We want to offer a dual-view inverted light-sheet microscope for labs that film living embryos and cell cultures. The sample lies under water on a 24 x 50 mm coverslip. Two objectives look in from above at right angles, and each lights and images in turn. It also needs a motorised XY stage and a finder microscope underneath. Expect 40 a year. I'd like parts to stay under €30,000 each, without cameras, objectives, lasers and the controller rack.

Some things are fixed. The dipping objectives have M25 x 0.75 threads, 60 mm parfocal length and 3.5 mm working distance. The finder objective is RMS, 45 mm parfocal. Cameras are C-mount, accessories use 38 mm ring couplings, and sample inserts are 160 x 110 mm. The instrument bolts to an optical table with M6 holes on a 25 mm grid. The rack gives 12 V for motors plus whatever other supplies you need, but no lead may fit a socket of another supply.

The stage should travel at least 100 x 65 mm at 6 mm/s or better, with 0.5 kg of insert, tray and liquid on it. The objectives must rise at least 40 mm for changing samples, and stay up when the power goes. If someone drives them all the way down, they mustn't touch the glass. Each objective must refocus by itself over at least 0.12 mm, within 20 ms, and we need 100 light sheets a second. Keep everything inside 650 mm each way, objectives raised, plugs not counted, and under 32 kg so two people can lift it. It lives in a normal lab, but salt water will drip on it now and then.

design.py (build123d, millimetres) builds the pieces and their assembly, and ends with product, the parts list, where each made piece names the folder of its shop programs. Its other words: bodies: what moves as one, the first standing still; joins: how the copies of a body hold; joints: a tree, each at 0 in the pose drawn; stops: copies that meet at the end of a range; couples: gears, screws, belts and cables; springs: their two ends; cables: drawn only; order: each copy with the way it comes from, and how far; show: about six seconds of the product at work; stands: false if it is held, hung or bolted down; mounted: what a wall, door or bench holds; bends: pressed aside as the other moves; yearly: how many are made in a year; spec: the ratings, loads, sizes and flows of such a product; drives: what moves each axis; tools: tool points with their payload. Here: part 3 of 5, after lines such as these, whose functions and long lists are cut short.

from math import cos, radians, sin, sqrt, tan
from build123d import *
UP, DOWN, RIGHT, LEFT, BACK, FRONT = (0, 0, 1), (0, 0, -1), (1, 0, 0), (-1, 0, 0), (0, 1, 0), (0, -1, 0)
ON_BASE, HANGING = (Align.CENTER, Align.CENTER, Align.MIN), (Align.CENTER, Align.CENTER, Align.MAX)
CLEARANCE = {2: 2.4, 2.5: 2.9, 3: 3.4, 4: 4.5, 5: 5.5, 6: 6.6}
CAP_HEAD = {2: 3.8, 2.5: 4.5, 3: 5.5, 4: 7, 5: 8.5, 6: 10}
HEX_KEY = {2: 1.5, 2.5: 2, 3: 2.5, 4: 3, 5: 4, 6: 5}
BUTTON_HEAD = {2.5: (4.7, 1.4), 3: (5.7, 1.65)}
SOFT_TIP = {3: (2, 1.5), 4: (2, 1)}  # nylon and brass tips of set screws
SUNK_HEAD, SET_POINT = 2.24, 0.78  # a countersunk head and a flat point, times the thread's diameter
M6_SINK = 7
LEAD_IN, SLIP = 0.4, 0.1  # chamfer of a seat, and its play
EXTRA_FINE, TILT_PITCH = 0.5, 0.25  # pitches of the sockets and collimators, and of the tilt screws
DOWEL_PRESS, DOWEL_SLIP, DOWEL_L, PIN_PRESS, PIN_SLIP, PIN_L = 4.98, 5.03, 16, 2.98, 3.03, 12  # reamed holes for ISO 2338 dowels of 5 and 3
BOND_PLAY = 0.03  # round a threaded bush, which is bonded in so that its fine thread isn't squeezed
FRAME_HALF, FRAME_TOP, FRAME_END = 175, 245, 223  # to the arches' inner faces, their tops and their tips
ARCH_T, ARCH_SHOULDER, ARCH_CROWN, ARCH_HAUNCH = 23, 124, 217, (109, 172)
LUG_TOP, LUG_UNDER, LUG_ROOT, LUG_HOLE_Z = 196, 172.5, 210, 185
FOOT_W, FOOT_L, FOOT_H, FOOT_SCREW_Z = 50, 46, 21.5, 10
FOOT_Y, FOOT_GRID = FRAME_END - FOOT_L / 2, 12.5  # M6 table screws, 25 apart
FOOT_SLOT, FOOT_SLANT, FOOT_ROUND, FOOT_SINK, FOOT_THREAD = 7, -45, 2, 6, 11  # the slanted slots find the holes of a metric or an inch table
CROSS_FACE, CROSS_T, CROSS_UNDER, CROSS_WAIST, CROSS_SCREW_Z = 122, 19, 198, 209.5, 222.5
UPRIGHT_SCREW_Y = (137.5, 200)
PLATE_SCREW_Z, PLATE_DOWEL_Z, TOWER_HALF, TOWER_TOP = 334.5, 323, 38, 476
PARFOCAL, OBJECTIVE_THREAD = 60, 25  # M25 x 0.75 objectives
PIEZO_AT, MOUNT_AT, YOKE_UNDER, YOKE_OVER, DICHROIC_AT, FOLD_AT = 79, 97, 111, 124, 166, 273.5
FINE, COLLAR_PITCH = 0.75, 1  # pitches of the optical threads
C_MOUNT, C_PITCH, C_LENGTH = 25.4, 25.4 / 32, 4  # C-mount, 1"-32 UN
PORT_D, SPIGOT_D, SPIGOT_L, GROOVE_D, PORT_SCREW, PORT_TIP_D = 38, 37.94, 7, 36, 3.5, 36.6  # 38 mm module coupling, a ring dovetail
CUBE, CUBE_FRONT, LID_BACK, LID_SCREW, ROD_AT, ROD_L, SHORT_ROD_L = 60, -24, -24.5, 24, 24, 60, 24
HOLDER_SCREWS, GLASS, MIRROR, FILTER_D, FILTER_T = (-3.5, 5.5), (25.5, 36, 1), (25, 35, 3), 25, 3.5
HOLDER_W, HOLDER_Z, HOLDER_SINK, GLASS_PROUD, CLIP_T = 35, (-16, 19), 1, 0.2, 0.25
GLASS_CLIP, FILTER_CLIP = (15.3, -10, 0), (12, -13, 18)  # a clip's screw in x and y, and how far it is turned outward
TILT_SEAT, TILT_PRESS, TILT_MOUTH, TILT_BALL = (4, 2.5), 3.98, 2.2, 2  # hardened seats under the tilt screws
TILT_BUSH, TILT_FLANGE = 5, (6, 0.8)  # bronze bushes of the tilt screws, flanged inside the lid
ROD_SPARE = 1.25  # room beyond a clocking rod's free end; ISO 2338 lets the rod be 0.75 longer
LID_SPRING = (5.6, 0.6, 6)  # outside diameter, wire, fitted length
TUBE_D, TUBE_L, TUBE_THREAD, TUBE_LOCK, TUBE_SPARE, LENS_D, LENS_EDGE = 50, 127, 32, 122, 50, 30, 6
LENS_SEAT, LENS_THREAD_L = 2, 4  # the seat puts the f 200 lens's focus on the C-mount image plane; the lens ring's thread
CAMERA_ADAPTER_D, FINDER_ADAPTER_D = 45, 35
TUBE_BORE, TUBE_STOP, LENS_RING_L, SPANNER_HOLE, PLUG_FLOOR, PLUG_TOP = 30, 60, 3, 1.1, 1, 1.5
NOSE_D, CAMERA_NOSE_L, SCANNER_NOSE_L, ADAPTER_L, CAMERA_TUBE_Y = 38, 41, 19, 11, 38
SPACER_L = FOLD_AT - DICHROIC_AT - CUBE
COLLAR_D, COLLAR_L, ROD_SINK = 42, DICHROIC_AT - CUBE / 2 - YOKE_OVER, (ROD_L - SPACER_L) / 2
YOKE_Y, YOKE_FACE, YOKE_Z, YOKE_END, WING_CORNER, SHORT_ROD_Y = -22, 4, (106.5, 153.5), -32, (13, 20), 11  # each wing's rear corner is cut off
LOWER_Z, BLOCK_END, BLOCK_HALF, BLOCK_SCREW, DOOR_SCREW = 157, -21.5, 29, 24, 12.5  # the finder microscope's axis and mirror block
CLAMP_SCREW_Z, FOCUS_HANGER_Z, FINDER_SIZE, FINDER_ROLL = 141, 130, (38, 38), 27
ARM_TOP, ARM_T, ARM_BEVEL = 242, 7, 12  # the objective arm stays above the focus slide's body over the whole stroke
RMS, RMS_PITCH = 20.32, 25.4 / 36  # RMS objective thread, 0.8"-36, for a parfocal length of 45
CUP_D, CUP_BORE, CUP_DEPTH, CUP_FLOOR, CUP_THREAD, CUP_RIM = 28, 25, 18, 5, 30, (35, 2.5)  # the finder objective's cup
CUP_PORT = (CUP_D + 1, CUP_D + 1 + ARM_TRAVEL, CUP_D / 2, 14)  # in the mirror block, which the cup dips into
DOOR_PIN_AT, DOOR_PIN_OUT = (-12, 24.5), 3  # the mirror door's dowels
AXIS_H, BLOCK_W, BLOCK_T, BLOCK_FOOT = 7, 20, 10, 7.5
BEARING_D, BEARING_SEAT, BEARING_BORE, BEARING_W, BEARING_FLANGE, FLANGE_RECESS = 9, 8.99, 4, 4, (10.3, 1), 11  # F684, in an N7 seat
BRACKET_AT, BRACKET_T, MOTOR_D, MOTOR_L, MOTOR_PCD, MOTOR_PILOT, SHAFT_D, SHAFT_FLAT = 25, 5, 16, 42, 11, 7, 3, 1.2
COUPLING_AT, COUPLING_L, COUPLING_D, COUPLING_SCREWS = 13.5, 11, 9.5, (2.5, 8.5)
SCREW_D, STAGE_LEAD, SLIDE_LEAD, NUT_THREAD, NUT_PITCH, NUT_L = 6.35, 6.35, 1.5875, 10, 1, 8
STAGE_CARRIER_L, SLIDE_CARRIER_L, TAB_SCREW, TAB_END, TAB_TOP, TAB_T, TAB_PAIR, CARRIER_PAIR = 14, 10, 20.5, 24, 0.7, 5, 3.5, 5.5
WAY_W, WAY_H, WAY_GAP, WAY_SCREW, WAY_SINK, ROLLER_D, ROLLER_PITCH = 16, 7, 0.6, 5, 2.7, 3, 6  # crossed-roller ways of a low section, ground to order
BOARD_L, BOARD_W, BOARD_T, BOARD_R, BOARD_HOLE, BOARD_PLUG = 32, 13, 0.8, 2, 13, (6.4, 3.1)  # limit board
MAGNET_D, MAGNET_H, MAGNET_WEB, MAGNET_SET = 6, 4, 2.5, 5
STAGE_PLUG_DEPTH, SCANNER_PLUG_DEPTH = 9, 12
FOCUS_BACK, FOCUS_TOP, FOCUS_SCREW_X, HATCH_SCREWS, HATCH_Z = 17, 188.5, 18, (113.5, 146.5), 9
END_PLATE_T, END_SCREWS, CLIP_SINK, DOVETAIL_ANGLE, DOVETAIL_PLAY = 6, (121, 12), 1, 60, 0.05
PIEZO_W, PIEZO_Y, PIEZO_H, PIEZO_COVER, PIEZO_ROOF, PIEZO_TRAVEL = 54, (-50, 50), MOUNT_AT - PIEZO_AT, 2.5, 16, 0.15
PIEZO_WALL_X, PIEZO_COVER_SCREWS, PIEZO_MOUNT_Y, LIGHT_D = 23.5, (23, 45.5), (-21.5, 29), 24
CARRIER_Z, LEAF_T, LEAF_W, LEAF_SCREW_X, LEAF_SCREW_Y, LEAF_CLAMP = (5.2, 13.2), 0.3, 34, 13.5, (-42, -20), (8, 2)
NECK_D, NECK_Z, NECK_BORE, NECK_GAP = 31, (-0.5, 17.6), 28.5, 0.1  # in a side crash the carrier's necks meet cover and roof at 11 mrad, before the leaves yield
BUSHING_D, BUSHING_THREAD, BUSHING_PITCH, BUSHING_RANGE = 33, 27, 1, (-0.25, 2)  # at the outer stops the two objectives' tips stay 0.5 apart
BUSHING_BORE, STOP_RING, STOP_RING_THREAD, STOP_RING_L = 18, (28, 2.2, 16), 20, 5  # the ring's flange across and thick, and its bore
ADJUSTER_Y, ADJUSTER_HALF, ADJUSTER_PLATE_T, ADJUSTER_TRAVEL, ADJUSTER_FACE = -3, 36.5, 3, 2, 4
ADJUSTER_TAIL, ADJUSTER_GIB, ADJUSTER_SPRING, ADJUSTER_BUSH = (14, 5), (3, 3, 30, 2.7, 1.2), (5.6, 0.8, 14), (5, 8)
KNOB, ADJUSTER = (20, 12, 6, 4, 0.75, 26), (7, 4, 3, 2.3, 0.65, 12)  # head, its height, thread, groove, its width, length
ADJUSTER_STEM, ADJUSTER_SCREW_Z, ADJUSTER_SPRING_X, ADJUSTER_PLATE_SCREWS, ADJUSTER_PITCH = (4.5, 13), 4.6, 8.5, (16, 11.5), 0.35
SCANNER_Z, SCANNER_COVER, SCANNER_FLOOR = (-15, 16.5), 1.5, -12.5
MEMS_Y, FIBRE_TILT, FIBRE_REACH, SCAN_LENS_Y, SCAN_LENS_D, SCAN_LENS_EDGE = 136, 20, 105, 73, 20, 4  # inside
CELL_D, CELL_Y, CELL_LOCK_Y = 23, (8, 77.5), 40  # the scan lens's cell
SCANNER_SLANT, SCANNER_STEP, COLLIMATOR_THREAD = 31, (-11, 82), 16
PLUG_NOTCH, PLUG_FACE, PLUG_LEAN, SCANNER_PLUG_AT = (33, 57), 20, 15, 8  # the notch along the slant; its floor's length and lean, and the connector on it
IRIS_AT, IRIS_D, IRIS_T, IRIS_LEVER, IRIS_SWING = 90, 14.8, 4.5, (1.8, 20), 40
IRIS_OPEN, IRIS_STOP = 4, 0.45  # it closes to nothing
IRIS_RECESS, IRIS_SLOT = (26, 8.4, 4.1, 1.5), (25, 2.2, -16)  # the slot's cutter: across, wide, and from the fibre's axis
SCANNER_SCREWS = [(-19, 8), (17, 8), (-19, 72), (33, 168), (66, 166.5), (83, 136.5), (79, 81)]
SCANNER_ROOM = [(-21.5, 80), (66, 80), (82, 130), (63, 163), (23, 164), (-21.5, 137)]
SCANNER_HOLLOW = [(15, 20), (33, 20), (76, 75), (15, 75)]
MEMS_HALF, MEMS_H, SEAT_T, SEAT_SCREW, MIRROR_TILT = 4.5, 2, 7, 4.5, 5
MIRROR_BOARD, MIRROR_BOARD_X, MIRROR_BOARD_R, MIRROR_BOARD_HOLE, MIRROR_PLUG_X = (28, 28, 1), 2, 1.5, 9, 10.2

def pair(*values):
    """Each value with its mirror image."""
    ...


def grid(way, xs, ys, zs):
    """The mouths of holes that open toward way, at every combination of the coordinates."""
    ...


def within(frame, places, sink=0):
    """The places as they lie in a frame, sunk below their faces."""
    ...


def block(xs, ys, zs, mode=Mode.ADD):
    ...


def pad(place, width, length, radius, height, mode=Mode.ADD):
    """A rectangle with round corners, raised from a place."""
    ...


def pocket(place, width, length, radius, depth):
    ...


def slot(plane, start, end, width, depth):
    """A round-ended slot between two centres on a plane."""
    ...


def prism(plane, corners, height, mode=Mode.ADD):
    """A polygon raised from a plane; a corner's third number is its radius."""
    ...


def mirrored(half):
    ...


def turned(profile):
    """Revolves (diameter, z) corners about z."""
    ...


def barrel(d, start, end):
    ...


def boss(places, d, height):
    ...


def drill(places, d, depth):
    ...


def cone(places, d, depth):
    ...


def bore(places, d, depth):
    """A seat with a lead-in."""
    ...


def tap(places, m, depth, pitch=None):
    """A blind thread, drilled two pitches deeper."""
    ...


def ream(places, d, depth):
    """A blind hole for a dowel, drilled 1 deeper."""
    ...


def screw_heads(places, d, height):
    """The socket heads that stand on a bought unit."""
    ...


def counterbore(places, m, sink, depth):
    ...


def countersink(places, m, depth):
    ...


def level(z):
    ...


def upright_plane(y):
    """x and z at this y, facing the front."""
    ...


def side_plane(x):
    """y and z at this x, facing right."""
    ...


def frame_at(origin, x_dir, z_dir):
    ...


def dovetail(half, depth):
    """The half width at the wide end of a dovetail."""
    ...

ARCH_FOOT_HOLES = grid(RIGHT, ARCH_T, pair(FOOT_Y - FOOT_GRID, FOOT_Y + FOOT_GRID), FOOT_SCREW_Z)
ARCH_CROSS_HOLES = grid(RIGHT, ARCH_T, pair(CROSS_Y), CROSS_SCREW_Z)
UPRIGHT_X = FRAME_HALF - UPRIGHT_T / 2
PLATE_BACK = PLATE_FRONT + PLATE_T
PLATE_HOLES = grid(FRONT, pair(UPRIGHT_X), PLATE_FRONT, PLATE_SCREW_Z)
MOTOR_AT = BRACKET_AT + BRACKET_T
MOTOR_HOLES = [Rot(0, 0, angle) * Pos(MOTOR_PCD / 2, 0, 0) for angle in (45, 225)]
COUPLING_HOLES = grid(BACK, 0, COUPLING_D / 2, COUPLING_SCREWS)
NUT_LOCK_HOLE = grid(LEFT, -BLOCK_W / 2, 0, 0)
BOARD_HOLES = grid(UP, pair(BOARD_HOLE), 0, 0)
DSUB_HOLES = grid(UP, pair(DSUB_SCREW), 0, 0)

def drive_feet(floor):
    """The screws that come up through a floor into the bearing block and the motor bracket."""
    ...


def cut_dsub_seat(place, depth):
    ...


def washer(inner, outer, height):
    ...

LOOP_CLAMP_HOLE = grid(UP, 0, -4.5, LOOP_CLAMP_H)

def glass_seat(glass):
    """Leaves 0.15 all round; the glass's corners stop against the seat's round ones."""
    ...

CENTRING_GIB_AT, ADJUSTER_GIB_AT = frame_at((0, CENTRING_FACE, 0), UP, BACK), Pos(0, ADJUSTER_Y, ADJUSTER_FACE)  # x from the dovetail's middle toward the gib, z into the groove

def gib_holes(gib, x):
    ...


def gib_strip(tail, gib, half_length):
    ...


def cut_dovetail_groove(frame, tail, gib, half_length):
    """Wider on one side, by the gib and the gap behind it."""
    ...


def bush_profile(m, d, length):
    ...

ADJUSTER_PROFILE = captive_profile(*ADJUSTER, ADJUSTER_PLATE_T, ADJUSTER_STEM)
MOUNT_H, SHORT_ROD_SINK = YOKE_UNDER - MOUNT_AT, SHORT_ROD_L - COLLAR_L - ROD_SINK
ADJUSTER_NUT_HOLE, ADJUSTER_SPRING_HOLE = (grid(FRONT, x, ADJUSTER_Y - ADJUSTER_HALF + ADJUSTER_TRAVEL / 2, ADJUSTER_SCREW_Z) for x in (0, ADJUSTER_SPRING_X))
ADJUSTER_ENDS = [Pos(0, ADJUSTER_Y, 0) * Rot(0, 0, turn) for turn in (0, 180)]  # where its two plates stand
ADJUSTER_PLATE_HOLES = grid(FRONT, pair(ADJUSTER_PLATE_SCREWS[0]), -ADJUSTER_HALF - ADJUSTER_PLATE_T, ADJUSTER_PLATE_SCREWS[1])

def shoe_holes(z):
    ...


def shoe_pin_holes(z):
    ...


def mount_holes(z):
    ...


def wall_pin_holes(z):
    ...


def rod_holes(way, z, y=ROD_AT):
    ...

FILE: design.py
def make_adjuster_gib():
    return gib_strip(ADJUSTER_TAIL, ADJUSTER_GIB, ADJUSTER_HALF)


def make_adjuster_base():
    half, depth = ADJUSTER_TAIL
    roof = MOUNT_H - ADJUSTER_FACE - depth
    with BuildPart() as base:
        block(pair(PIEZO_W / 2), [ADJUSTER_Y + y for y in pair(ADJUSTER_HALF)], (ADJUSTER_FACE, MOUNT_H))
        cut_dovetail_groove(ADJUSTER_GIB_AT, ADJUSTER_TAIL, ADJUSTER_GIB, ADJUSTER_HALF)
        drill(grid(UP, 0, 0, MOUNT_H), LIGHT_D, roof)
        drill(shoe_holes(MOUNT_H), 2.5, roof)
        drill(shoe_pin_holes(MOUNT_H), PIN_PRESS, roof)
        drill(within(ADJUSTER_GIB_AT, gib_holes(ADJUSTER_GIB, PIEZO_W / 2)), 3, PIEZO_W / 2 - half)
        for end in ADJUSTER_ENDS:
            tap(within(end, ADJUSTER_PLATE_HOLES, ADJUSTER_PLATE_T), 2.5, 5.7)
    return base.part


def make_adjuster_slide():
    half, depth = ADJUSTER_TAIL[0] - DOVETAIL_PLAY, ADJUSTER_TAIL[1] - 0.3
    end, face = ADJUSTER_HALF - ADJUSTER_TRAVEL / 2, ADJUSTER_FACE - DOVETAIL_PLAY
    with BuildPart() as slide:
        block(pair(PIEZO_W / 2), [ADJUSTER_Y + y for y in pair(end)], (0, face))
        prism(upright_plane(ADJUSTER_Y + end), mirrored([(half, face), (dovetail(half, depth), face + depth)]), 2 * end)
        drill(grid(DOWN, 0, 0, 0), LIGHT_D, face + depth)
        countersink(mount_holes(face), 2.5, face)
        drill(wall_pin_holes(face), PIN_SLIP, face)
        ream(ADJUSTER_NUT_HOLE, ADJUSTER_BUSH[0] + BOND_PLAY, CLIP_SINK + ADJUSTER_BUSH[1])
        drill(ADJUSTER_NUT_HOLE, 6.4, CLIP_SINK)  # takes the screw's E-clip at the end of the travel
        drill(ADJUSTER_SPRING_HOLE, ADJUSTER_SPRING[0] + 0.5, ADJUSTER_SPRING[2] - ADJUSTER_TRAVEL / 2)
    return slide.part


def make_adjuster_bush():
    return round_piece(bush_profile(ADJUSTER[2], *ADJUSTER_BUSH))

def make_adjuster_plate():
    with BuildPart() as plate:
        block(pair(PIEZO_W / 2), (-ADJUSTER_HALF - ADJUSTER_PLATE_T, -ADJUSTER_HALF), (0.3, MOUNT_H))
        drill(ADJUSTER_PLATE_HOLES, CLEARANCE[2.5], ADJUSTER_PLATE_T)
        drill(grid(BACK, 0, -ADJUSTER_HALF, ADJUSTER_SCREW_Z), 3 + SLIP, ADJUSTER_PLATE_T)
    return plate.part


def make_adjuster_screw():
    with BuildPart() as screw:
        turned(ADJUSTER_PROFILE)
    return screw.part


def make_adjuster_spring():
    """Keeps the adjuster's thread on one flank and its head on the plate."""
    return washer(ADJUSTER_SPRING[0] - 2 * ADJUSTER_SPRING[1], ADJUSTER_SPRING[0], ADJUSTER_SPRING[2])


def make_dipping_objective():
    """z from its focus."""
    with BuildPart() as objective:
        turned([(0, 3.5), (5.6, 3.5), (23, 13), (23, 20), (24, 20.5), (24, 23), (23.4, 23), (23.4, 24.5), (25, 24.5), (25, 50), (27.5, 51), (27.5, PARFOCAL),
                (OBJECTIVE_THREAD, PARFOCAL), (OBJECTIVE_THREAD, PARFOCAL + 4.5), (12, PARFOCAL + 4.5), (12, PARFOCAL), (0, PARFOCAL)])
    return objective.part


def make_finder_objective():
    """z from its shoulder."""
    with BuildPart() as objective:
        turned([(0, 35), (13, 35), (21, 31), (24, 31), (24, 22), (23, 21.5), (23, 4), (24, 3.5), (24, 0), (RMS, 0), (RMS, -4.5), (14, -4.5), (14, 0), (0, 0)])
    return objective.part


# ---------------------------------------------------------------- cubes and tubes

HALF = CUBE / 2
PORT_AT = HALF - PORT_SCREW
THUMB_SPOTS = [(LID_SCREW, LID_SCREW), (LID_SCREW, -LID_SCREW), (-LID_SCREW, 0)]
TILT_SPOTS = [(-x, z) for x, z in THUMB_SPOTS]
HOLDER_HOLES = grid(FRONT, 0, -HALF, HOLDER_SCREWS)
DOOR_HOLES = grid(FRONT, pair(LID_SCREW), -HALF, pair(0, LID_SCREW))
BLOCK_PORT_X = BLOCK_END + PORT_SCREW
BLOCK_DOOR_HOLES = grid(FRONT, BLOCK_PORT_X, -HALF, pair(DOOR_SCREW))
BLOCK_PIN_HOLES = grid(FRONT, DOOR_PIN_AT[0], LID_BACK, pair(DOOR_PIN_AT[1]))
GLASS_AT = Rot(45, 0, 0)  # its front face passes through the cube's centre
GLASS_FACE, FILTER_FACE = GLASS_AT * Pos(0, 0, GLASS_PROUD) * Rot(0, 180, 0), Pos(0, 0, HOLDER_Z[1])  # the holder's faces that the clips lie on
TILT_SEATS = [frame_at((x, CUBE_FRONT, z), RIGHT, FRONT) for x, z in TILT_SPOTS]  # a cone, a vee that points to it, and a flat
TILT_BUSH_HOLES = [place for x, z in TILT_SPOTS for place in grid(BACK, x, LID_BACK, z)]
TILT_SINK = (TILT_MOUTH - (sqrt(2) - 1) * TILT_BALL) / 2  # of a ball in the cone or the vee
TUBE_LOCK_HOLE, COLLAR_HOLE = grid(FRONT, 0, -TUBE_D / 2, TUBE_LOCK), grid(FRONT, 0, -COLLAR_D / 2, COLLAR_L / 2)
TUBE_SPARE_HOLE = grid(LEFT, -TUBE_D / 2, 0, TUBE_SPARE)  # for an accessory, blanked by a set screw


def lid_spots(spots, y):
    return [place for x, z in spots for place in grid(FRONT, x, y, z)]


def clip_holes(face, clip):
    return [face * Pos(x, clip[1], 0) for x in pair(clip[0])]


def port_screws(port, radius):
    """Three set screws round the lower, upper or rear port, at this distance from its axis."""
    if port == BACK:
        return grid(LEFT, -radius, PORT_AT, 0) + grid(RIGHT, radius, PORT_AT, 0) + grid(UP, 0, PORT_AT, radius)
    z = port[2] * PORT_AT
    return grid(LEFT, -radius, 0, z) + grid(RIGHT, radius, 0, z) + grid(FRONT, 0, -radius, z)


def cut_cube(front):
    block(pair(HALF), (front, HALF), pair(HALF))
    pocket(frame_at((0, front, 0), RIGHT, FRONT), 40, 44, 6.5, 22 - front)
    bore(grid(UP, 0, 0, HALF) + grid(DOWN, 0, 0, -HALF) + grid(BACK, 0, HALF, 0), PORT_D, 13)
    drill([place for port in (UP, DOWN, BACK) for place in port_screws(port, HALF)], 3, 12)
    for way in (LEFT, RIGHT):
        tap(grid(way, way[0] * HALF, (-10.5, 14.5), pair(12.5)), 4, 6)


def make_cube():
    with BuildPart() as cube:
        cut_cube(CUBE_FRONT)
        tap(lid_spots(THUMB_SPOTS, CUBE_FRONT), 3, 6)
        ream(TILT_SEATS, TILT_PRESS, TILT_SEAT[1])
        ream(rod_holes(UP, HALF), PIN_PRESS, ROD_SINK)
        ream(rod_holes(DOWN, -HALF, (SHORT_ROD_Y, ROD_AT)), PIN_SLIP, ROD_SINK + ROD_SPARE)
        for x in pair(HALF + 0.5):  # notches for a fingernail under the lid
            slot(upright_plane(CUBE_FRONT), (x, -3), (x, 3), 4.4, 1.5)
    return cube.part


def make_filter_cube():
    with BuildPart() as cube:
        cut_cube(LID_BACK)
        tap(within(Pos(0, HALF + LID_BACK, 0), DOOR_HOLES), 3, 7)
    return cube.part


def cut_lid():
    """The sides of a shallow pocket keep the holder square."""
    block(pair(HALF), (-HALF, LID_BACK), pair(HALF))
    pocket(frame_at((0, LID_BACK, 0), RIGHT, BACK), HOLDER_W + SLIP, 45, 3.2, HOLDER_SINK)
    drill(grid(FRONT, 0, -HALF, pair(PORT_AT)), CLEARANCE[3], HALF + LID_BACK)
    counterbore(HOLDER_HOLES, 2, 2.2, HALF + LID_BACK)


def make_cube_lid():
    with BuildPart() as lid:
        cut_lid()
        drill(lid_spots(THUMB_SPOTS, -HALF), 4.4, HALF + LID_BACK)
        drill(TILT_BUSH_HOLES, TILT_BUSH + BOND_PLAY, HALF + LID_BACK)
        drill(TILT_BUSH_HOLES, TILT_FLANGE[0] + 0.2, TILT_FLANGE[1])
    return lid.part


def make_cube_door():
    with BuildPart() as door:
        cut_lid()
        counterbore(DOOR_HOLES, 3, 3, HALF + LID_BACK)
    return door.part


def cut_holder(glass):
    (under, top), foot, behind = HOLDER_Z, LID_BACK - HOLDER_SINK, GLASS_PROUD * sqrt(2)
    prism(side_plane(-HOLDER_W / 2), [(foot, under), (under - behind, under), (15, 15 + behind), (15, top), (foot, top)], HOLDER_W)
    pocket(GLASS_FACE, *glass_seat(glass), glass[2] - GLASS_PROUD)
    tap(clip_holes(GLASS_FACE, GLASS_CLIP), 2, 4.4)
    tap(within(Pos(0, HALF + foot, 0), HOLDER_HOLES), 2, 6.4)


def make_glass_holder():
    """A 45 degree seat for a dichroic, with a recess for an emission filter."""
    with BuildPart() as holder:
        cut_holder(GLASS)
        drill([FILTER_FACE], 20, HOLDER_Z[1] - HOLDER_Z[0])
        drill([FILTER_FACE], FILTER_D + SLIP, FILTER_T - GLASS_PROUD)
        tap(clip_holes(FILTER_FACE, FILTER_CLIP), 2, 4.4)
    return holder.part


def make_mirror_holder():
    """A 45 degree seat for a fold mirror."""
    with BuildPart() as holder:
        cut_holder(MIRROR)
    return holder.part


def make_glass_clip():
    """Its finger is bent up by the glass, which stands proud of the holder, and presses with about 1 N."""
    with BuildPart() as clip:
        prism(level(0), [(-2, -2.4, 1), (2, -2.4, 1), (2, 8.5, 0.5), (4, 8.5, 0.5), (4, 11.5, 0.5), (-2, 11.5, 1)], CLIP_T)
        drill([Pos(0, 0, CLIP_T)], 2.2, CLIP_T)
    return clip.part


def tilt_seat(kind):
    d, height = TILT_SEAT
    with BuildPart() as seat:
        turned([(0, 0), (d, 0), (d, 0.2 - height), (d - 0.4, -height), (0, -height)])
        if kind == "cone":
            cone([Pos()], TILT_MOUTH, TILT_MOUTH / 2)
        if kind == "vee":
            prism(upright_plane(d / 2), [(-TILT_MOUTH / 2, 0), (0, -TILT_MOUTH / 2), (TILT_MOUTH / 2, 0)], d, Mode.SUBTRACT)
    return seat.part


def make_mirror_block():
    with BuildPart() as housing:
        block((BLOCK_END, FOCUS_BACK), (LID_BACK, HALF), pair(BLOCK_HALF))
        pocket(frame_at((0, LID_BACK, 0), RIGHT, FRONT), 30, 39.6, 5.2, 19.8 - LID_BACK)
        ream(BLOCK_PIN_HOLES, PIN_PRESS, PIN_L - DOOR_PIN_OUT)
        bore(grid(LEFT, BLOCK_END, 0, 0), PORT_D, 12.5)
        pocket(Pos(0, 0, BLOCK_HALF), *CUP_PORT)
        drill(grid(UP, BLOCK_PORT_X, 0, BLOCK_HALF) + grid(DOWN, BLOCK_PORT_X, 0, -BLOCK_HALF) + grid(BACK, BLOCK_PORT_X, HALF, 0), 3, 12)
        tap(within(Pos(0, HALF + LID_BACK, 0), BLOCK_DOOR_HOLES), 3, 5.5)
        tap(grid(RIGHT, FOCUS_BACK, pair(FOCUS_SCREW_X), pair(BLOCK_SCREW)), 3, 9)
    return housing.part


def make_mirror_door():
    behind = MIRROR[2] * sqrt(2)
    with BuildPart() as door:
        block((BLOCK_END, FOCUS_BACK - 0.2), (-HALF, LID_BACK), pair(BLOCK_HALF))
        prism(upright_plane(13), [(behind - 14, -14, 1), (13.5, -14, 3), (13.5, 13.5 - behind, 1)], 13 - LID_BACK)
        drill(BLOCK_DOOR_HOLES, CLEARANCE[3], HALF + LID_BACK)
        drill([place * Rot(180, 0, 0) for place in BLOCK_PIN_HOLES], PIN_SLIP, DOOR_PIN_OUT + 0.5)
    return door.part


def spigot(z, way):
    """The corners of a coupling spigot, from its root at z to its tip. The set screws' chamfers bear on the groove's 45 degree flank and draw the shoulder home."""
    foot = PORT_SCREW + SET_POINT * 3 / 2 - (PORT_TIP_D - GROOVE_D) / 2
    steps = [(SPIGOT_D, 0), (SPIGOT_D, PORT_SCREW - 1.75), (GROOVE_D, PORT_SCREW - 1.75), (GROOVE_D, foot), (SPIGOT_D, foot + (SPIGOT_D - GROOVE_D) / 2),
             (SPIGOT_D, SPIGOT_L - LEAD_IN), (SPIGOT_D - 2 * LEAD_IN, SPIGOT_L)]
    return [(d, z + way * step) for d, step in steps]


def male_thread(d, z, way, length):
    """The corners of a relief and a thread, from the shoulder at z to the tip."""
    return [(d - 1.2, z), (d - 1.2, z + way * 1.2), (d, z + way * 1.2), (d, z + way * (length - 0.5)), (d - 1, z + way * length)]


def female_thread(d, z, way, length):
    """The corners of a thread and its relief, from the mouth at z inward."""
    return [(d, z), (d, z + way * length), (d + 0.4, z + way * length), (d + 0.4, z + way * (length + 1.5))]


def nose_profile(length):
    return [(20, -7), *male_thread(TUBE_THREAD, 0, -1, 7)[::-1], *barrel(NOSE_D, 0, length), *male_thread(C_MOUNT, length, 1, C_LENGTH), (20, length + C_LENGTH)]


def adapter_profile(d):
    return [*female_thread(C_MOUNT, 0, 1, 4.5)[::-1], *barrel(d, 0, ADAPTER_L), *male_thread(C_MOUNT, ADAPTER_L, 1, C_LENGTH), (20, ADAPTER_L + C_LENGTH), (20, 6)]


COLLAR_PROFILE = [(26, -8), *male_thread(TUBE_THREAD, 0, -1, 8)[::-1], *barrel(COLLAR_D, 0, COLLAR_L), *spigot(COLLAR_L, 1), (26, COLLAR_L + SPIGOT_L)]
SPACER_PROFILE = [(TUBE_BORE, -SPIGOT_L), *spigot(0, -1)[::-1], *barrel(TUBE_D, 0, SPACER_L), *spigot(SPACER_L, 1), (TUBE_BORE, SPACER_L + SPIGOT_L)]
COUPLING_RING_PROFILE = [(TUBE_BORE, -SPIGOT_L), *spigot(0, -1)[:0:-1], *spigot(0, 1)[1:], (TUBE_BORE, SPIGOT_L)]
PLUG_PROFILE = [(0, -PLUG_FLOOR), (TUBE_BORE, -PLUG_FLOOR), (TUBE_BORE, -SPIGOT_L), *spigot(0, -1)[::-1], (44, 0), (44, PLUG_TOP - 0.5), (43, PLUG_TOP), (0, PLUG_TOP)]
LENS_THREAD = female_thread(TUBE_THREAD, -SPIGOT_L, 1, LENS_THREAD_L)[::-1]
LENS_TUBE_PROFILE = [*spigot(0, -1)[::-1], *barrel(TUBE_D, 0, TUBE_L), *female_thread(TUBE_THREAD, TUBE_L, -1, 7.5), (TUBE_THREAD - FINE, TUBE_L - 9), (TUBE_THREAD - FINE, TUBE_STOP), (28, TUBE_STOP), (28, LENS_SEAT),
                     (LENS_D + SLIP, LENS_SEAT), (LENS_D + SLIP, LENS_THREAD[0][1]), *LENS_THREAD]
LENS_RING_PROFILE = [(27, -LENS_RING_L), (TUBE_THREAD - 2 * LEAD_IN, -LENS_RING_L), (TUBE_THREAD, LEAD_IN - LENS_RING_L), (TUBE_THREAD, -LEAD_IN), (TUBE_THREAD - 2 * LEAD_IN, 0), (27, 0)]
BUSHING_GRIP, BUSHING_TOP = PIEZO_AT - PARFOCAL + NECK_Z[0] - BUSHING_RANGE[1], PIEZO_AT - PARFOCAL + CARRIER_Z[1] - BUSHING_RANGE[0]
BUSHING_PROFILE = [(OBJECTIVE_THREAD, 0), *barrel(BUSHING_D, 0, BUSHING_GRIP), (BUSHING_THREAD - 1.4, BUSHING_GRIP), (BUSHING_THREAD - 1.4, BUSHING_GRIP + 2), (BUSHING_THREAD, BUSHING_GRIP + 2),
                   (BUSHING_THREAD, BUSHING_TOP - 0.4), (BUSHING_THREAD - 0.8, BUSHING_TOP), *female_thread(STOP_RING_THREAD, BUSHING_TOP, -1, STOP_RING_L),
                   (BUSHING_BORE, BUSHING_TOP - STOP_RING_L - 1.5), (BUSHING_BORE, 8), (OBJECTIVE_THREAD + 0.4, 8), (OBJECTIVE_THREAD + 0.4, 6), (OBJECTIVE_THREAD, 6)]
STOP_RING_PROFILE = [(STOP_RING[2], -STOP_RING_L), *male_thread(STOP_RING_THREAD, 0, -1, STOP_RING_L)[::-1], (STOP_RING[0], 0), (STOP_RING[0], STOP_RING[1] - 0.3),
                     (STOP_RING[0] - 0.6, STOP_RING[1]), (STOP_RING[2], STOP_RING[1])]
CUP_END = -CUP_DEPTH - CUP_FLOOR
CUP_PROFILE = [(RMS, CUP_END), *barrel(CUP_D, CUP_END, -ARM_T)[:2], (CUP_D, -ARM_T), *male_thread(CUP_THREAD, 0, -1, ARM_T)[::-1], *barrel(CUP_RIM[0], 0, CUP_RIM[1]),
               (CUP_BORE, CUP_RIM[1]), (CUP_BORE, -CUP_DEPTH), (RMS, -CUP_DEPTH)]


def round_piece(profile):
    with BuildPart() as piece:
        turned(profile)
    return piece.part


def make_bushing():
    return round_piece(BUSHING_PROFILE)


def make_stop_ring():
    """Seated on the bushing's end, it stops the objective on its way out."""
    with BuildPart() as ring:
        turned(STOP_RING_PROFILE)
        drill(grid(UP, pair(12), 0, STOP_RING[1]), 1.5, STOP_RING[1])  # for a pin spanner
    return ring.part


def make_objective_cup():
    """Hangs the finder objective below the arm; z from the arm's top."""
    return round_piece(CUP_PROFILE)


def make_collar():
    with BuildPart() as collar:
        turned(COLLAR_PROFILE)
        tap(COLLAR_HOLE, 2.5, 4)
    return collar.part


def make_spacer_tube():
    return round_piece(SPACER_PROFILE)


def make_coupling_ring():
    return round_piece(COUPLING_RING_PROFILE)


def make_port_plug():
    return round_piece(PLUG_PROFILE)


def make_lens_tube():
    with BuildPart() as tube:
        turned(LENS_TUBE_PROFILE)
        drill(TUBE_LOCK_HOLE, 3, (TUBE_D - TUBE_THREAD) / 2 + 1)
        tap(TUBE_SPARE_HOLE, 3, 6.5)
    return tube.part


def make_lens_ring():
    with BuildPart() as ring:
        turned(LENS_RING_PROFILE)
        drill(grid(DOWN, pair(14.5), 0, -LENS_RING_L), SPANNER_HOLE, 2)  # for a pin spanner
    return ring.part


def make_camera_nose():
    return round_piece(nose_profile(CAMERA_NOSE_L))


def make_scanner_nose():
    return round_piece(nose_profile(SCANNER_NOSE_L))


def make_camera_adapter():
    return round_piece(adapter_profile(CAMERA_ADAPTER_D))


def make_finder_adapter():
    return round_piece(adapter_profile(FINDER_ADAPTER_D))


def doublet(d, edge):
    """Its flat back lies on z = 0; the crown faces down."""
    with BuildPart() as lens:
        with BuildSketch(Plane.XZ):
            with BuildLine():
                Polyline((0, -edge - 1), (0, 0), (d / 2, 0), (d / 2, -edge), (d / 2 - 1.6, -edge))
                TangentArc((0, -edge - 1), (d / 2 - 1.6, -edge), tangent=(1, 0))
            make_face()
        revolve(axis=Axis.Z)
    return lens.part


def make_lid_spring():
    return washer(LID_SPRING[0] - 2 * LID_SPRING[1], LID_SPRING[0], LID_SPRING[2])


def make_lid_thumbscrew():
    """Its shoulder seats on the cube, at z = 0."""
    return round_piece([(0, -4.5), (2.4, -4.5), (3, -4.2), (3, 0), (4, 0), (4, 12), (8, 12), (8.5, 12.4), (8.5, 16.5), (7.5, 17), (0, 17)])


def make_tilt_bush():
    """Its flange is flush with the lid's inner face, at z = 0."""
    (flange, thick), end = TILT_FLANGE, -HALF - LID_BACK
    return round_piece([(3, 0), (flange, 0), (flange, -thick), (TILT_BUSH, -thick), (TILT_BUSH, end + 0.2), (TILT_BUSH - 0.4, end), (3, end)])


def make_tilt_screw():
    """Its ball tip rests on z = 0."""
    with BuildPart() as screw:
        turned([(0, 1.1), (2.2, 1.1), (3, 1.5), (3, 7.7), (6.5, 7.7), (6.5, 9.5), (8.5, 9.5), (8.5, 13.5), (7.5, 14), (0, 14)])
        with Locations((0, 0, TILT_BALL / 2)):
            Sphere(TILT_BALL / 2)
        hex_socket(14, 2, 2.5)
    return screw.part


def thumbscrew(head, length):
    return round_piece([(0, -length), (2.4, -length), (3, 0.3 - length), (3, 0), (head, 0), (head, 3.5), (head - 1, 4), (0, 4)])


def make_camera_front():
    with BuildPart() as front:
        pad(Pos(0, 0, 5), 75, 75, 3, 5)
        turned([(C_MOUNT, 0), (66, 0), (70, 2), (70, 5), (C_MOUNT, 5)])
        drill(grid(DOWN, 0, 0, 0), C_MOUNT, 10)
        screw_heads(grid(DOWN, pair(30.5), pair(30.5), 5), 6, 1.5)
    return front.part


def make_camera_case():
    with BuildPart() as case:
        pad(Pos(0, 0, 10), 75, 75, 3, 113)
        drill(grid(DOWN, 0, 0, 10), C_MOUNT, 7.5)
        for y in pair(0, 8, 16):
            slot(level(123), (-24, y), (24, y), 4, 3)
        pocket(Pos(0, 28, 123), 13, 6, 1, 8)
    return case.part


def make_finder_front():
    with BuildPart() as front:
        pad(Pos(), *FINDER_SIZE, 3, 8)
        drill(grid(DOWN, 0, 0, 0), C_MOUNT, 8)
        screw_heads(grid(BACK, pair(12), FINDER_SIZE[1] / 2, 4), 4.5, 1)
    return front.part


def make_finder_case():
    with BuildPart() as case:
        pad(Pos(0, 0, 8), *FINDER_SIZE, 3, 46.5)
        drill(grid(DOWN, 0, 0, 8), C_MOUNT, 9.5)
    return case.part


def make_finder_back():
    with BuildPart() as back:
        pad(Pos(0, 0, 54.5), *FINDER_SIZE, 3, 7)
        for x, y in ((7.5, -4), (0, 10)):
            pocket(Pos(x, y, 61.5), 9, 7, 1, 5)
        drill([Pos(-8, -4, 61.5)], 8, 5)
        for way in (FRONT, BACK):
            screw_heads(grid(way, pair(13), way[1] * FINDER_SIZE[1] / 2, 58), 4.5, 1)
    return back.part


def make_finder_foot():
    """The camera's tripod plate, on its rear side."""
    side = FINDER_SIZE[1] / 2
    with BuildPart() as foot:
        pad(frame_at((0, side, 31), RIGHT, BACK), 30, 46, 2, 6)
        drill(grid(BACK, 0, side + 6, 31), 6.35, 5)  # 1/4"-20 tripod socket
        drill(grid(BACK, 0, side + 6, (17.5, 44.5)), 5, 5)
    return foot.part


# ---------------------------------------------------------------- scanners

FIBRE_WAY = Vector(cos(radians(FIBRE_TILT)), -sin(radians(FIBRE_TILT)), 0)
FIBRE_AXIS = frame_at((0, MEMS_Y, 0), UP, FIBRE_WAY)  # z from the mirror to the fibre
MEMS_AT = frame_at((0, MEMS_Y, 0), UP, FIBRE_WAY + Vector(FRONT))
APEX = [(FIBRE_AXIS * Pos(0, y, FIBRE_REACH)).position for y in (14, -14)]
SLANT_WAY = Vector(-sin(radians(SCANNER_SLANT)), cos(radians(SCANNER_SLANT)), 0)
SLANT_END = APEX[1] + SLANT_WAY * 68
STEP_TIP, STEP_ROOT = ((FIBRE_AXIS * Pos(0, SCANNER_STEP[0], along)).position for along in (FIBRE_REACH, SCANNER_STEP[1]))
STEP_END = APEX[1] + SLANT_WAY * (FIBRE_REACH - SCANNER_STEP[1]) / sin(radians(SCANNER_SLANT + FIBRE_TILT))
NOTCH_START, NOTCH_END = (APEX[1] + SLANT_WAY * along for along in PLUG_NOTCH)
NOTCH_WAY = SLANT_WAY.rotate(Axis.Z, -PLUG_LEAN)
NOTCH_ROOT = NOTCH_END - NOTCH_WAY * PLUG_FACE
SCANNER_OUTLINE = [(-25, 0), (22, 0), (APEX[0].X, APEX[0].Y), (STEP_TIP.X, STEP_TIP.Y), (STEP_ROOT.X, STEP_ROOT.Y, 5.2), (STEP_END.X, STEP_END.Y, 2),
                   (NOTCH_START.X, NOTCH_START.Y), (NOTCH_ROOT.X, NOTCH_ROOT.Y, 5.2), (NOTCH_END.X, NOTCH_END.Y), (SLANT_END.X, SLANT_END.Y, 4), (30, SLANT_END.Y, 4), (-25, 138, 4)]
IRIS_MIDDLE = FIBRE_AXIS * Pos(0, 0, IRIS_AT + IRIS_T / 2)
IRIS_RECESS_AT = IRIS_MIDDLE * frame_at((0, SCANNER_STEP[0], 0), RIGHT, FRONT)
IRIS_SLOT_AT = IRIS_MIDDLE * Pos(0, IRIS_SLOT[2], IRIS_SLOT[1] / 2)
IRIS_LOCK, CELL_LOCK = (Pos(x, y, SCANNER_Z[1]) for x, y in ((IRIS_MIDDLE.position.X, IRIS_MIDDLE.position.Y), (0, CELL_LOCK_Y)))
SCANNER_PLUG = frame_at(NOTCH_END - NOTCH_WAY * SCANNER_PLUG_AT + Vector(0, 0, sum(SCANNER_Z) / 2), UP, NOTCH_WAY.cross(Vector(UP)))
SCANNER_COVER_HOLES = [Pos(x, y, 0) for x, y in SCANNER_SCREWS]
SEAT_FACE = -MEMS_H - MIRROR_BOARD[2]
SEAT_HOLES = within(MEMS_AT, grid(LEFT, SCANNER_Z[0], pair(SEAT_SCREW), SEAT_FACE - SEAT_T / 2))
MIRROR_BOARD_HOLES = grid(UP, 0, pair(MIRROR_BOARD_HOLE), 0)


def make_scanner_housing():
    under, top = SCANNER_Z
    with BuildPart() as housing:
        prism(level(under), SCANNER_OUTLINE, top - under)
        prism(level(SCANNER_FLOOR), [(x, y, 5.2) for x, y in SCANNER_ROOM], top - SCANNER_FLOOR, Mode.SUBTRACT)
        prism(level(SCANNER_FLOOR), [(x, y, 5.2) for x, y in SCANNER_HOLLOW], top - SCANNER_FLOOR, Mode.SUBTRACT)
        front = grid(FRONT, 0, 0, 0)
        drill(front, C_MOUNT, 6)
        drill(front, C_MOUNT - C_PITCH, 9)
        drill(front, CELL_D + SLIP, CELL_Y[1])
        drill(front, SCAN_LENS_D - 2, 81)
        drill([CELL_LOCK], 2.5, top - CELL_D / 2 + 1)
        fibre = [FIBRE_AXIS * Pos(0, 0, FIBRE_REACH)]
        tap(fibre, COLLIMATOR_THREAD, 8, EXTRA_FINE)
        drill(fibre, IRIS_D + SLIP, FIBRE_REACH - IRIS_AT)
        drill(fibre, 8.5, 30)
        drill([IRIS_LOCK], 2.5, top - IRIS_D / 2 + 1)
        pocket(IRIS_RECESS_AT, *IRIS_RECESS)
        drill([IRIS_SLOT_AT], *IRIS_SLOT[:2])
        cut_dsub_seat(SCANNER_PLUG, SCANNER_PLUG_DEPTH)
        countersink(SEAT_HOLES, 2.5, SCANNER_FLOOR - under)
        tap(within(Pos(0, 0, top), SCANNER_COVER_HOLES), 2.5, 5.5)
    return housing.part


def make_scanner_cover():
    with BuildPart() as cover:
        prism(level(0), SCANNER_OUTLINE, SCANNER_COVER)
        drill(within(Pos(0, 0, SCANNER_COVER), [*SCANNER_COVER_HOLES, Pos(0, 0, -SCANNER_Z[1]) * IRIS_LOCK]), CLEARANCE[2.5], SCANNER_COVER)
    return cover.part


CELL_ENDS = [SCAN_LENS_Y - y for y in CELL_Y[::-1]]
CELL_PROFILE = [(SCAN_LENS_D - 2, 0), (SCAN_LENS_D + SLIP, 0), (SCAN_LENS_D + SLIP, CELL_ENDS[0]), *barrel(CELL_D, *CELL_ENDS), (SCAN_LENS_D - 2, CELL_ENDS[1])]


def make_lens_cell():
    """The scan lens is bonded into its end on the bench, and comes out with it for cleaning."""
    return round_piece(CELL_PROFILE)


def make_mirror_seat():
    """Stands on the housing's floor, square to the mirror's axis."""
    with BuildPart() as seat:
        block((SCANNER_FLOOR, MIRROR_BOARD_X + MIRROR_BOARD[0] / 2), pair(12), (SEAT_FACE - SEAT_T, SEAT_FACE))
        drill(within(Pos(0, 0, SEAT_FACE), MIRROR_BOARD_HOLES), 2, SEAT_T)
        tap(grid(LEFT, SCANNER_FLOOR, pair(SEAT_SCREW), SEAT_FACE - SEAT_T / 2), 2.5, 6.5)
    return seat.part


def make_mirror_board():
    with BuildPart() as board:
        pad(Pos(MIRROR_BOARD_X, 0, 0), *MIRROR_BOARD[:2], MIRROR_BOARD_R, MIRROR_BOARD[2])
        drill(within(Pos(0, 0, MIRROR_BOARD[2]), MIRROR_BOARD_HOLES), 2.2, MIRROR_BOARD[2])
    return board.part


def make_mems_package():
    with BuildPart() as package:
        block(pair(MEMS_HALF), pair(MEMS_HALF), (-MEMS_H, 0.3))
        drill([Pos(0, 0, 0.3)], 3.5, 1.5)
        drill(grid(BACK, 0, 2.4, -0.3), 0.44, 4.8)
    return package.part


def make_mems_gimbal():
    with BuildPart() as gimbal:
        turned([(1.7, -0.7), (3, -0.7), (3, 0.1), (1.7, 0.1)])
        boss(grid(BACK, 0, 1.3, -0.3) + grid(FRONT, 0, -1.3, -0.3), 0.4, 1.05)
        drill(grid(RIGHT, 1.3, 0, -0.3), 0.44, 2.6)
    return gimbal.part


def make_mems_mirror():
    with BuildPart() as mirror_plate:
        Cylinder(0.6, 0.6, align=HANGING)
        boss(grid(RIGHT, -1.25, 0, -0.3), 0.4, 2.5)
    return mirror_plate.part


def make_iris():
    root = (IRIS_LEVER[0] / 2 + 0.02) / sin(radians(IRIS_SWING))
    with BuildPart() as iris:
        turned([(8, 0), (IRIS_D, 0), (IRIS_D, IRIS_T), (8, IRIS_T), (8, IRIS_T - 1.2), (12.1, IRIS_T - 1.2), (12.1, 1.2), (8, 1.2)])
        prism(level(1.2), [(0, root), *[(x, root - IRIS_D) for x in pair(IRIS_D * tan(radians(IRIS_SWING)))]], IRIS_T - 2.4, Mode.SUBTRACT)
    return iris.part


def make_iris_ring():
    near, far = (IRIS_T / 2 + z for z in pair(0.15))
    with BuildPart() as ring:
        turned([(IRIS_OPEN, 1.25), (12, 1.25), (12, IRIS_T - 1.25), (IRIS_OPEN, IRIS_T - 1.25), (IRIS_OPEN, far), (IRIS_STOP, far), (IRIS_STOP, near), (IRIS_OPEN, near)])
        drill(grid(FRONT, 0, -6, IRIS_T / 2), 1.6, 3.5)
    return ring.part


def make_iris_lever():
    """Screwed into the ring through the housing's slot; z from the iris's axis."""
    d, reach = IRIS_LEVER
    return round_piece([(0, 3.5), (1.6, 3.5), (1.6, 6), (d, 6), (d, reach - 0.3), (d - 0.6, reach), (0, reach)])


def make_collimator():
    """Three screws tilt its flange, to aim the beam at the mirror."""
    with BuildPart() as collimator:
        turned([(0, -4), (7, -4), (7, -7), (COLLIMATOR_THREAD, -7), (COLLIMATOR_THREAD, 0), (19, 0), (19, 2), (12, 2), (12, 2.5), (19, 2.5), (19, 4.5), (13, 4.5), (13, 8),
                (11, 9), (11, 13), (8, 13), (8, 20), (5, 20), (5, 16), (0, 16)])
        screw_heads([Rot(0, 0, angle) * Pos(8, 0, 4.5) for angle in (0, 120, 240)], 2.6, 1.4)
    return collimator.part


# ---------------------------------------------------------------- screws

def hex_socket(z, key, depth):
    with BuildSketch(level(z)) as socket:
        RegularPolygon(key / 2, 6, major_radius=False)
    extrude(socket.sketch, -depth, mode=Mode.SUBTRACT)


def shank(m, length):
    return [(0, -length), (SET_POINT * m, -length), (m, (1 - SET_POINT) * m / 2 - length)]


def cap_screw(m, length):
    with BuildPart() as screw:
        turned([*shank(m, length), (m, 0), (CAP_HEAD[m], 0), (CAP_HEAD[m], 0.9 * m), (0.9 * CAP_HEAD[m], m), (0, m)])
        hex_socket(m, HEX_KEY[m], 0.55 * m)
    return screw.part


def sunk_screw(m, length):
    with BuildPart() as screw:
        turned([*shank(m, length), (m, (1 - SUNK_HEAD) * m / 2), (SUNK_HEAD * m, 0), (0, 0)])
        hex_socket(0, 0.65 * m, 0.4 * m)
    return screw.part


def button_screw(m, length):
    head, height = BUTTON_HEAD[m]
    with BuildPart() as screw:
        turned([*shank(m, length), (m, 0), (head, 0), (head, 0.15 * height), (0.9 * head, 0.45 * height), (0.5 * head, height), (0, height)])
        hex_socket(height, 0.6 * m, 0.6 * height)
    return screw.part


def set_screw(m, length):
    with BuildPart() as screw:
        turned([*shank(m, length), (m, 0), (0, 0)])
        hex_socket(0, m / 2, 0.5 * m)
    return screw.part

def tipped_screw(m, length):
    """A set screw with a nylon or brass tip."""
    tip, root = SOFT_TIP[m][0], SOFT_TIP[m][1] - length
    with BuildPart() as screw:
        turned([(0, -length), (tip, -length), (tip, root), (0.8 * m, root), (m, root + 0.1 * m), (m, 0), (0, 0)])
        hex_socket(0, m / 2, 0.4 * m)
    return screw.part


def dowel(d, length):
    return round_piece([(0, 0), (0.8 * d, 0), (d, 0.1 * d), (d, length - 0.1 * d), (0.8 * d, length), (0, length)])


# ---------------------------------------------------------------- where each copy sits, and the order of assembly

PLACES, BODIES, JOINS, ORDER = {}, {"frame": []}, [], []
JOINTS, COUPLES, DRIVES, STOPS, CABLES, BENDS, SPRINGS = [], [], [], [], [], [], []


def point(frame, *local):
    return [round(v, 4) for v in (frame * Pos(*local)).position]


def heading(frame, way):
    return [round(v, 6) + 0.0 for v in (frame * Pos(*way)).position - frame.position]


def copy(body, piece, place):
    PLACES.setdefault(piece, []).append(place)
    name = f"{piece}-{len(PLACES[piece])}"
    BODIES.setdefault(body, []).append(name)
    return name


def step(steps, names, way, travel):
    steps.append({"put": names, "from": list(way), "travel": travel})


def put(steps, body, piece, place, way=UP, travel=60):
    """Fits one copy; way is where it comes from, in its own axes."""
    name = copy(body, piece, place)
    step(steps, [name], heading(place, way), travel)
    return name


def fasten(steps, body, piece, places, travel=60):
    """Drives screws, one step for each direction."""
    ways = {}
    for place in places:
        ways.setdefault(tuple(heading(place, UP)), []).append(copy(body, piece, place))
    for way, names in ways.items():
        step(steps, names, way, travel)
    return [name for names in ways.values() for name in names]


def press_in(steps, body, piece, holes, depth, into):
    """Presses dowels this deep into their holes."""
    JOINS.extend([pin, into, "press"] for pin in fasten(steps, body, piece, within(Pos(), holes, depth), 30))


def bond_in(steps, body, piece, holes, depth, into):
    """Bonds threaded bushes this deep into their reamed holes."""
    bushes = fasten(steps, body, piece, within(Pos(), holes, depth), 30)
    JOINS.extend([bush, into, "glue"] for bush in bushes)
    return bushes


def fit_group(steps, label, own_steps, way, travel):
    steps.append({"group": label, "steps": own_steps})
    step(steps, ["@" + label], way, travel)


def joint(name, kind, on, moves, frame, way, **more):
    JOINTS.append({"name": name, "type": kind, "on": on, "moves": moves, "at": point(frame, 0, 0, 0), "axis": heading(frame, way), **more})


def cable(d, *stations, finish="grey plastic"):
    """Each station: a body, a frame, and points in that frame."""
    spots = [(body, Vector(point(frame, *p))) for body, frame, *points in stations for p in points]
    ways = [spots[min(k + 1, len(spots) - 1)][1] - spots[max(k - 1, 0)][1] for k in range(len(spots))]
    CABLES.append({"d": d, "finish": finish, "through": [[body, list(p), [round(v, 3) for v in way.normalized()]] for (body, p), way in zip(spots, ways)]})


def fit_frame():
    front, rear = (Rot(0, 0, turn) * Pos(0, -CROSS_FACE, 0) for turn in (0, 180))
    for place in (front, rear):
        put(ORDER, "frame", "Cross member", place)
    for turn in (0, 180):
        arch, steps = Rot(0, 0, turn) * Pos(FRAME_HALF, 0, 0), []
        put(steps, "frame", "Arch", arch)
        for y in pair(FOOT_Y):
            put(steps, "frame", "Foot", arch * Pos(-FOOT_W / 2, y, 0), LEFT)
        fasten(steps, "frame", "Cap screw M6x25", within(arch, ARCH_FOOT_HOLES, FOOT_SINK))
        fit_group(ORDER, f"arch at {turn}", steps, heading(arch, RIGHT), 100)
        fasten(ORDER, "frame", "Cap screw M6x25", within(arch, ARCH_CROSS_HOLES, M6_SINK))


def fit_back_plate():
    for side in (-1, 1):
        upright = put(ORDER, "frame", "Upright", Pos(side * UPRIGHT_X, 0, 0), BACK, 130)
        fasten(ORDER, "frame", "Cap screw M6x30", grid((side, 0, 0), side * (FRAME_HALF + ARCH_T - M6_SINK), UPRIGHT_SCREW_Y, LUG_HOLE_Z))
        press_in(ORDER, "frame", "Dowel", grid(FRONT, side * UPRIGHT_X, PLATE_BACK, PLATE_DOWEL_Z), DOWEL_L / 2, upright)
    put(ORDER, "frame", "Back plate", Pos(), FRONT)
    fasten(ORDER, "frame", "Cap screw M6x16", within(Pos(), PLATE_HOLES, M6_SINK))


def fit_drive(steps, axis, drive, on, moves, kind, nut_z, carrier_turn, floor, run=0):
    """Builds one axis's drive train on the bench and screws it into its trough. kind: X, Y or Slide."""
    rotor, train, housing, motor = f"{axis} screw", [], [], []
    family, lead, length = ("Slide", SLIDE_LEAD, SLIDE_CARRIER_L) if kind == "Slide" else ("Stage", STAGE_LEAD, STAGE_CARRIER_L)
    screw, nut = copy(rotor, f"{kind} lead screw", drive), copy(moves, f"{kind} lead nut", drive * Pos(0, 0, nut_z - length / 2))
    step(train, [screw, nut], heading(drive, DOWN), 60)
    carrier_at = drive * Pos(0, 0, nut_z) * Rot(0, carrier_turn, 0)
    carrier = put(train, moves, f"{family} nut carrier", carrier_at, DOWN if carrier_turn else UP, 130)
    fasten(train, moves, "Set screw M2x3", within(carrier_at, NUT_LOCK_HOLE, (BLOCK_W - NUT_THREAD) / 2 - 3))
    seat = put(housing, on, "Bearing block", drive)
    for place in within(drive, grid(DOWN, 0, 0, 0) + grid(UP, 0, 0, BLOCK_T), BEARING_W):
        rings = [copy(on, "Bearing outer ring", place), copy(rotor, "Bearing inner ring", place)]
        step(housing, rings, heading(place, UP), 20)
        JOINS.extend([[rings[0], seat, "press"], [rings[1], screw, "press"]])  # the inner ring is a push fit, held by shoulder and lock nut
    fit_group(train, f"{axis} bearings", housing, heading(drive, UP), 30)
    put(train, rotor, "Shim ring", drive * Pos(0, 0, BLOCK_T))
    lock_nut = put(train, rotor, "Lock nut", drive * Pos(0, 0, BLOCK_T + 0.5))
    JOINS.append([lock_nut, screw, "glue"])  # it sets the bearings' preload, so thread-locking adhesive holds it
    put(train, rotor, "Coupling", drive * Pos(0, 0, COUPLING_AT))
    parts = [copy(on, "Gearmotor", drive * Pos(0, 0, MOTOR_AT)), copy(rotor, "Gearmotor shaft", drive * Pos(0, 0, MOTOR_AT))]
    step(motor, parts, heading(drive, UP), 60)
    put(motor, on, "Motor bracket", drive * Pos(0, 0, BRACKET_AT), DOWN)
    fasten(motor, on, "Countersunk screw M2x8", [drive * Pos(0, 0, BRACKET_AT) * place * Rot(180, 0, 0) for place in MOTOR_HOLES])
    fit_group(train, f"{axis} motor", motor, heading(drive, UP), 30)
    fasten(train, rotor, "Set screw M2x3", within(drive * Pos(0, 0, COUPLING_AT), COUPLING_HOLES, COUPLING_D / 2 - SHAFT_FLAT - 3))
    path = [heading(drive, way) for way in ((0, 0, run), (0, 40, 0)) if any(way)]
    steps.extend([{"group": f"{axis} drive", "steps": train}, {"put": [f"@{axis} drive"], "path": path}])
    fasten(steps, on, "Countersunk screw M2.5x6" if floor < 3 else "Countersunk screw M2.5x8", within(drive, drive_feet(floor)))
    joint(rotor, "hinge", on, rotor, drive, UP)
    force, speed = (135, 1.75) if kind == "Slide" else (55, 7)  # 0.1 N m through a screw of 35 % or 56 % efficiency
    DRIVES.append({"joint": axis, "by": parts, "rated": force, "peak": 1.5 * force, "speed": speed})
    COUPLES.append({"follows": rotor, "drive": axis, "ratio": (360 if axis == "focus" else -360) / lead, "between": [screw, nut], "unit": True})
    return carrier, nut, seat


def fit_limit_board(steps, body, place):
    put(steps, body, "Limit board", place)
    fasten(steps, body, "Cap screw M2x4", within(place * Pos(0, 0, BOARD_T), BOARD_HOLES))


def fit_magnets(steps, body, frame, spots, under):
    for x, y in spots:
        put(steps, body, "Limit magnet", frame * Pos(x, y, under + MAGNET_H), DOWN, 30)
    fasten(steps, body, "Cap screw M2x5", [frame * Pos(x, y, under + MAGNET_H + MAGNET_WEB) for x, y in spots])


def fit_dsub(steps, body, place, piece):
    put(steps, body, piece, place)
    fasten(steps, body, "Jack post", within(place * Pos(0, 0, 1), DSUB_HOLES))


def fit_way(steps, label, on, moves, way, moving_place, cage_y, direction, rolls=None):
    """way: x from the fixed rail to the moving one, y along them, z up from their seat. rolls: the cage's own body."""
    parts = [copy(on, f"{label} fixed rail", way * Rot(0, 0, 180)), copy(rolls or on, f"{label} roller cage", way * Pos(0, cage_y, WAY_H / 2)), copy(moves, f"{label} moving rail", way * moving_place)]
    step(steps, parts, heading(way, direction), 40)
    return parts


def fit_preload(steps, body, piece, places, plate, travel=60):
    """These screws are turned until the rollers or the gib bear, never tight, so thread-locking adhesive holds them."""
    JOINS.extend([screw, plate, "glue"] for screw in fasten(steps, body, piece, places, travel))


def rail_screws(place, holes):
    return within(place, grid(UP, WAY_SCREW, holes, WAY_H), WAY_SINK)


def fit_loop_clamp(steps, body, place):
    put(steps, body, "Loop clamp", place)
    fasten(steps, body, "Countersunk screw M2x8", within(place, LOOP_CLAMP_HOLE))
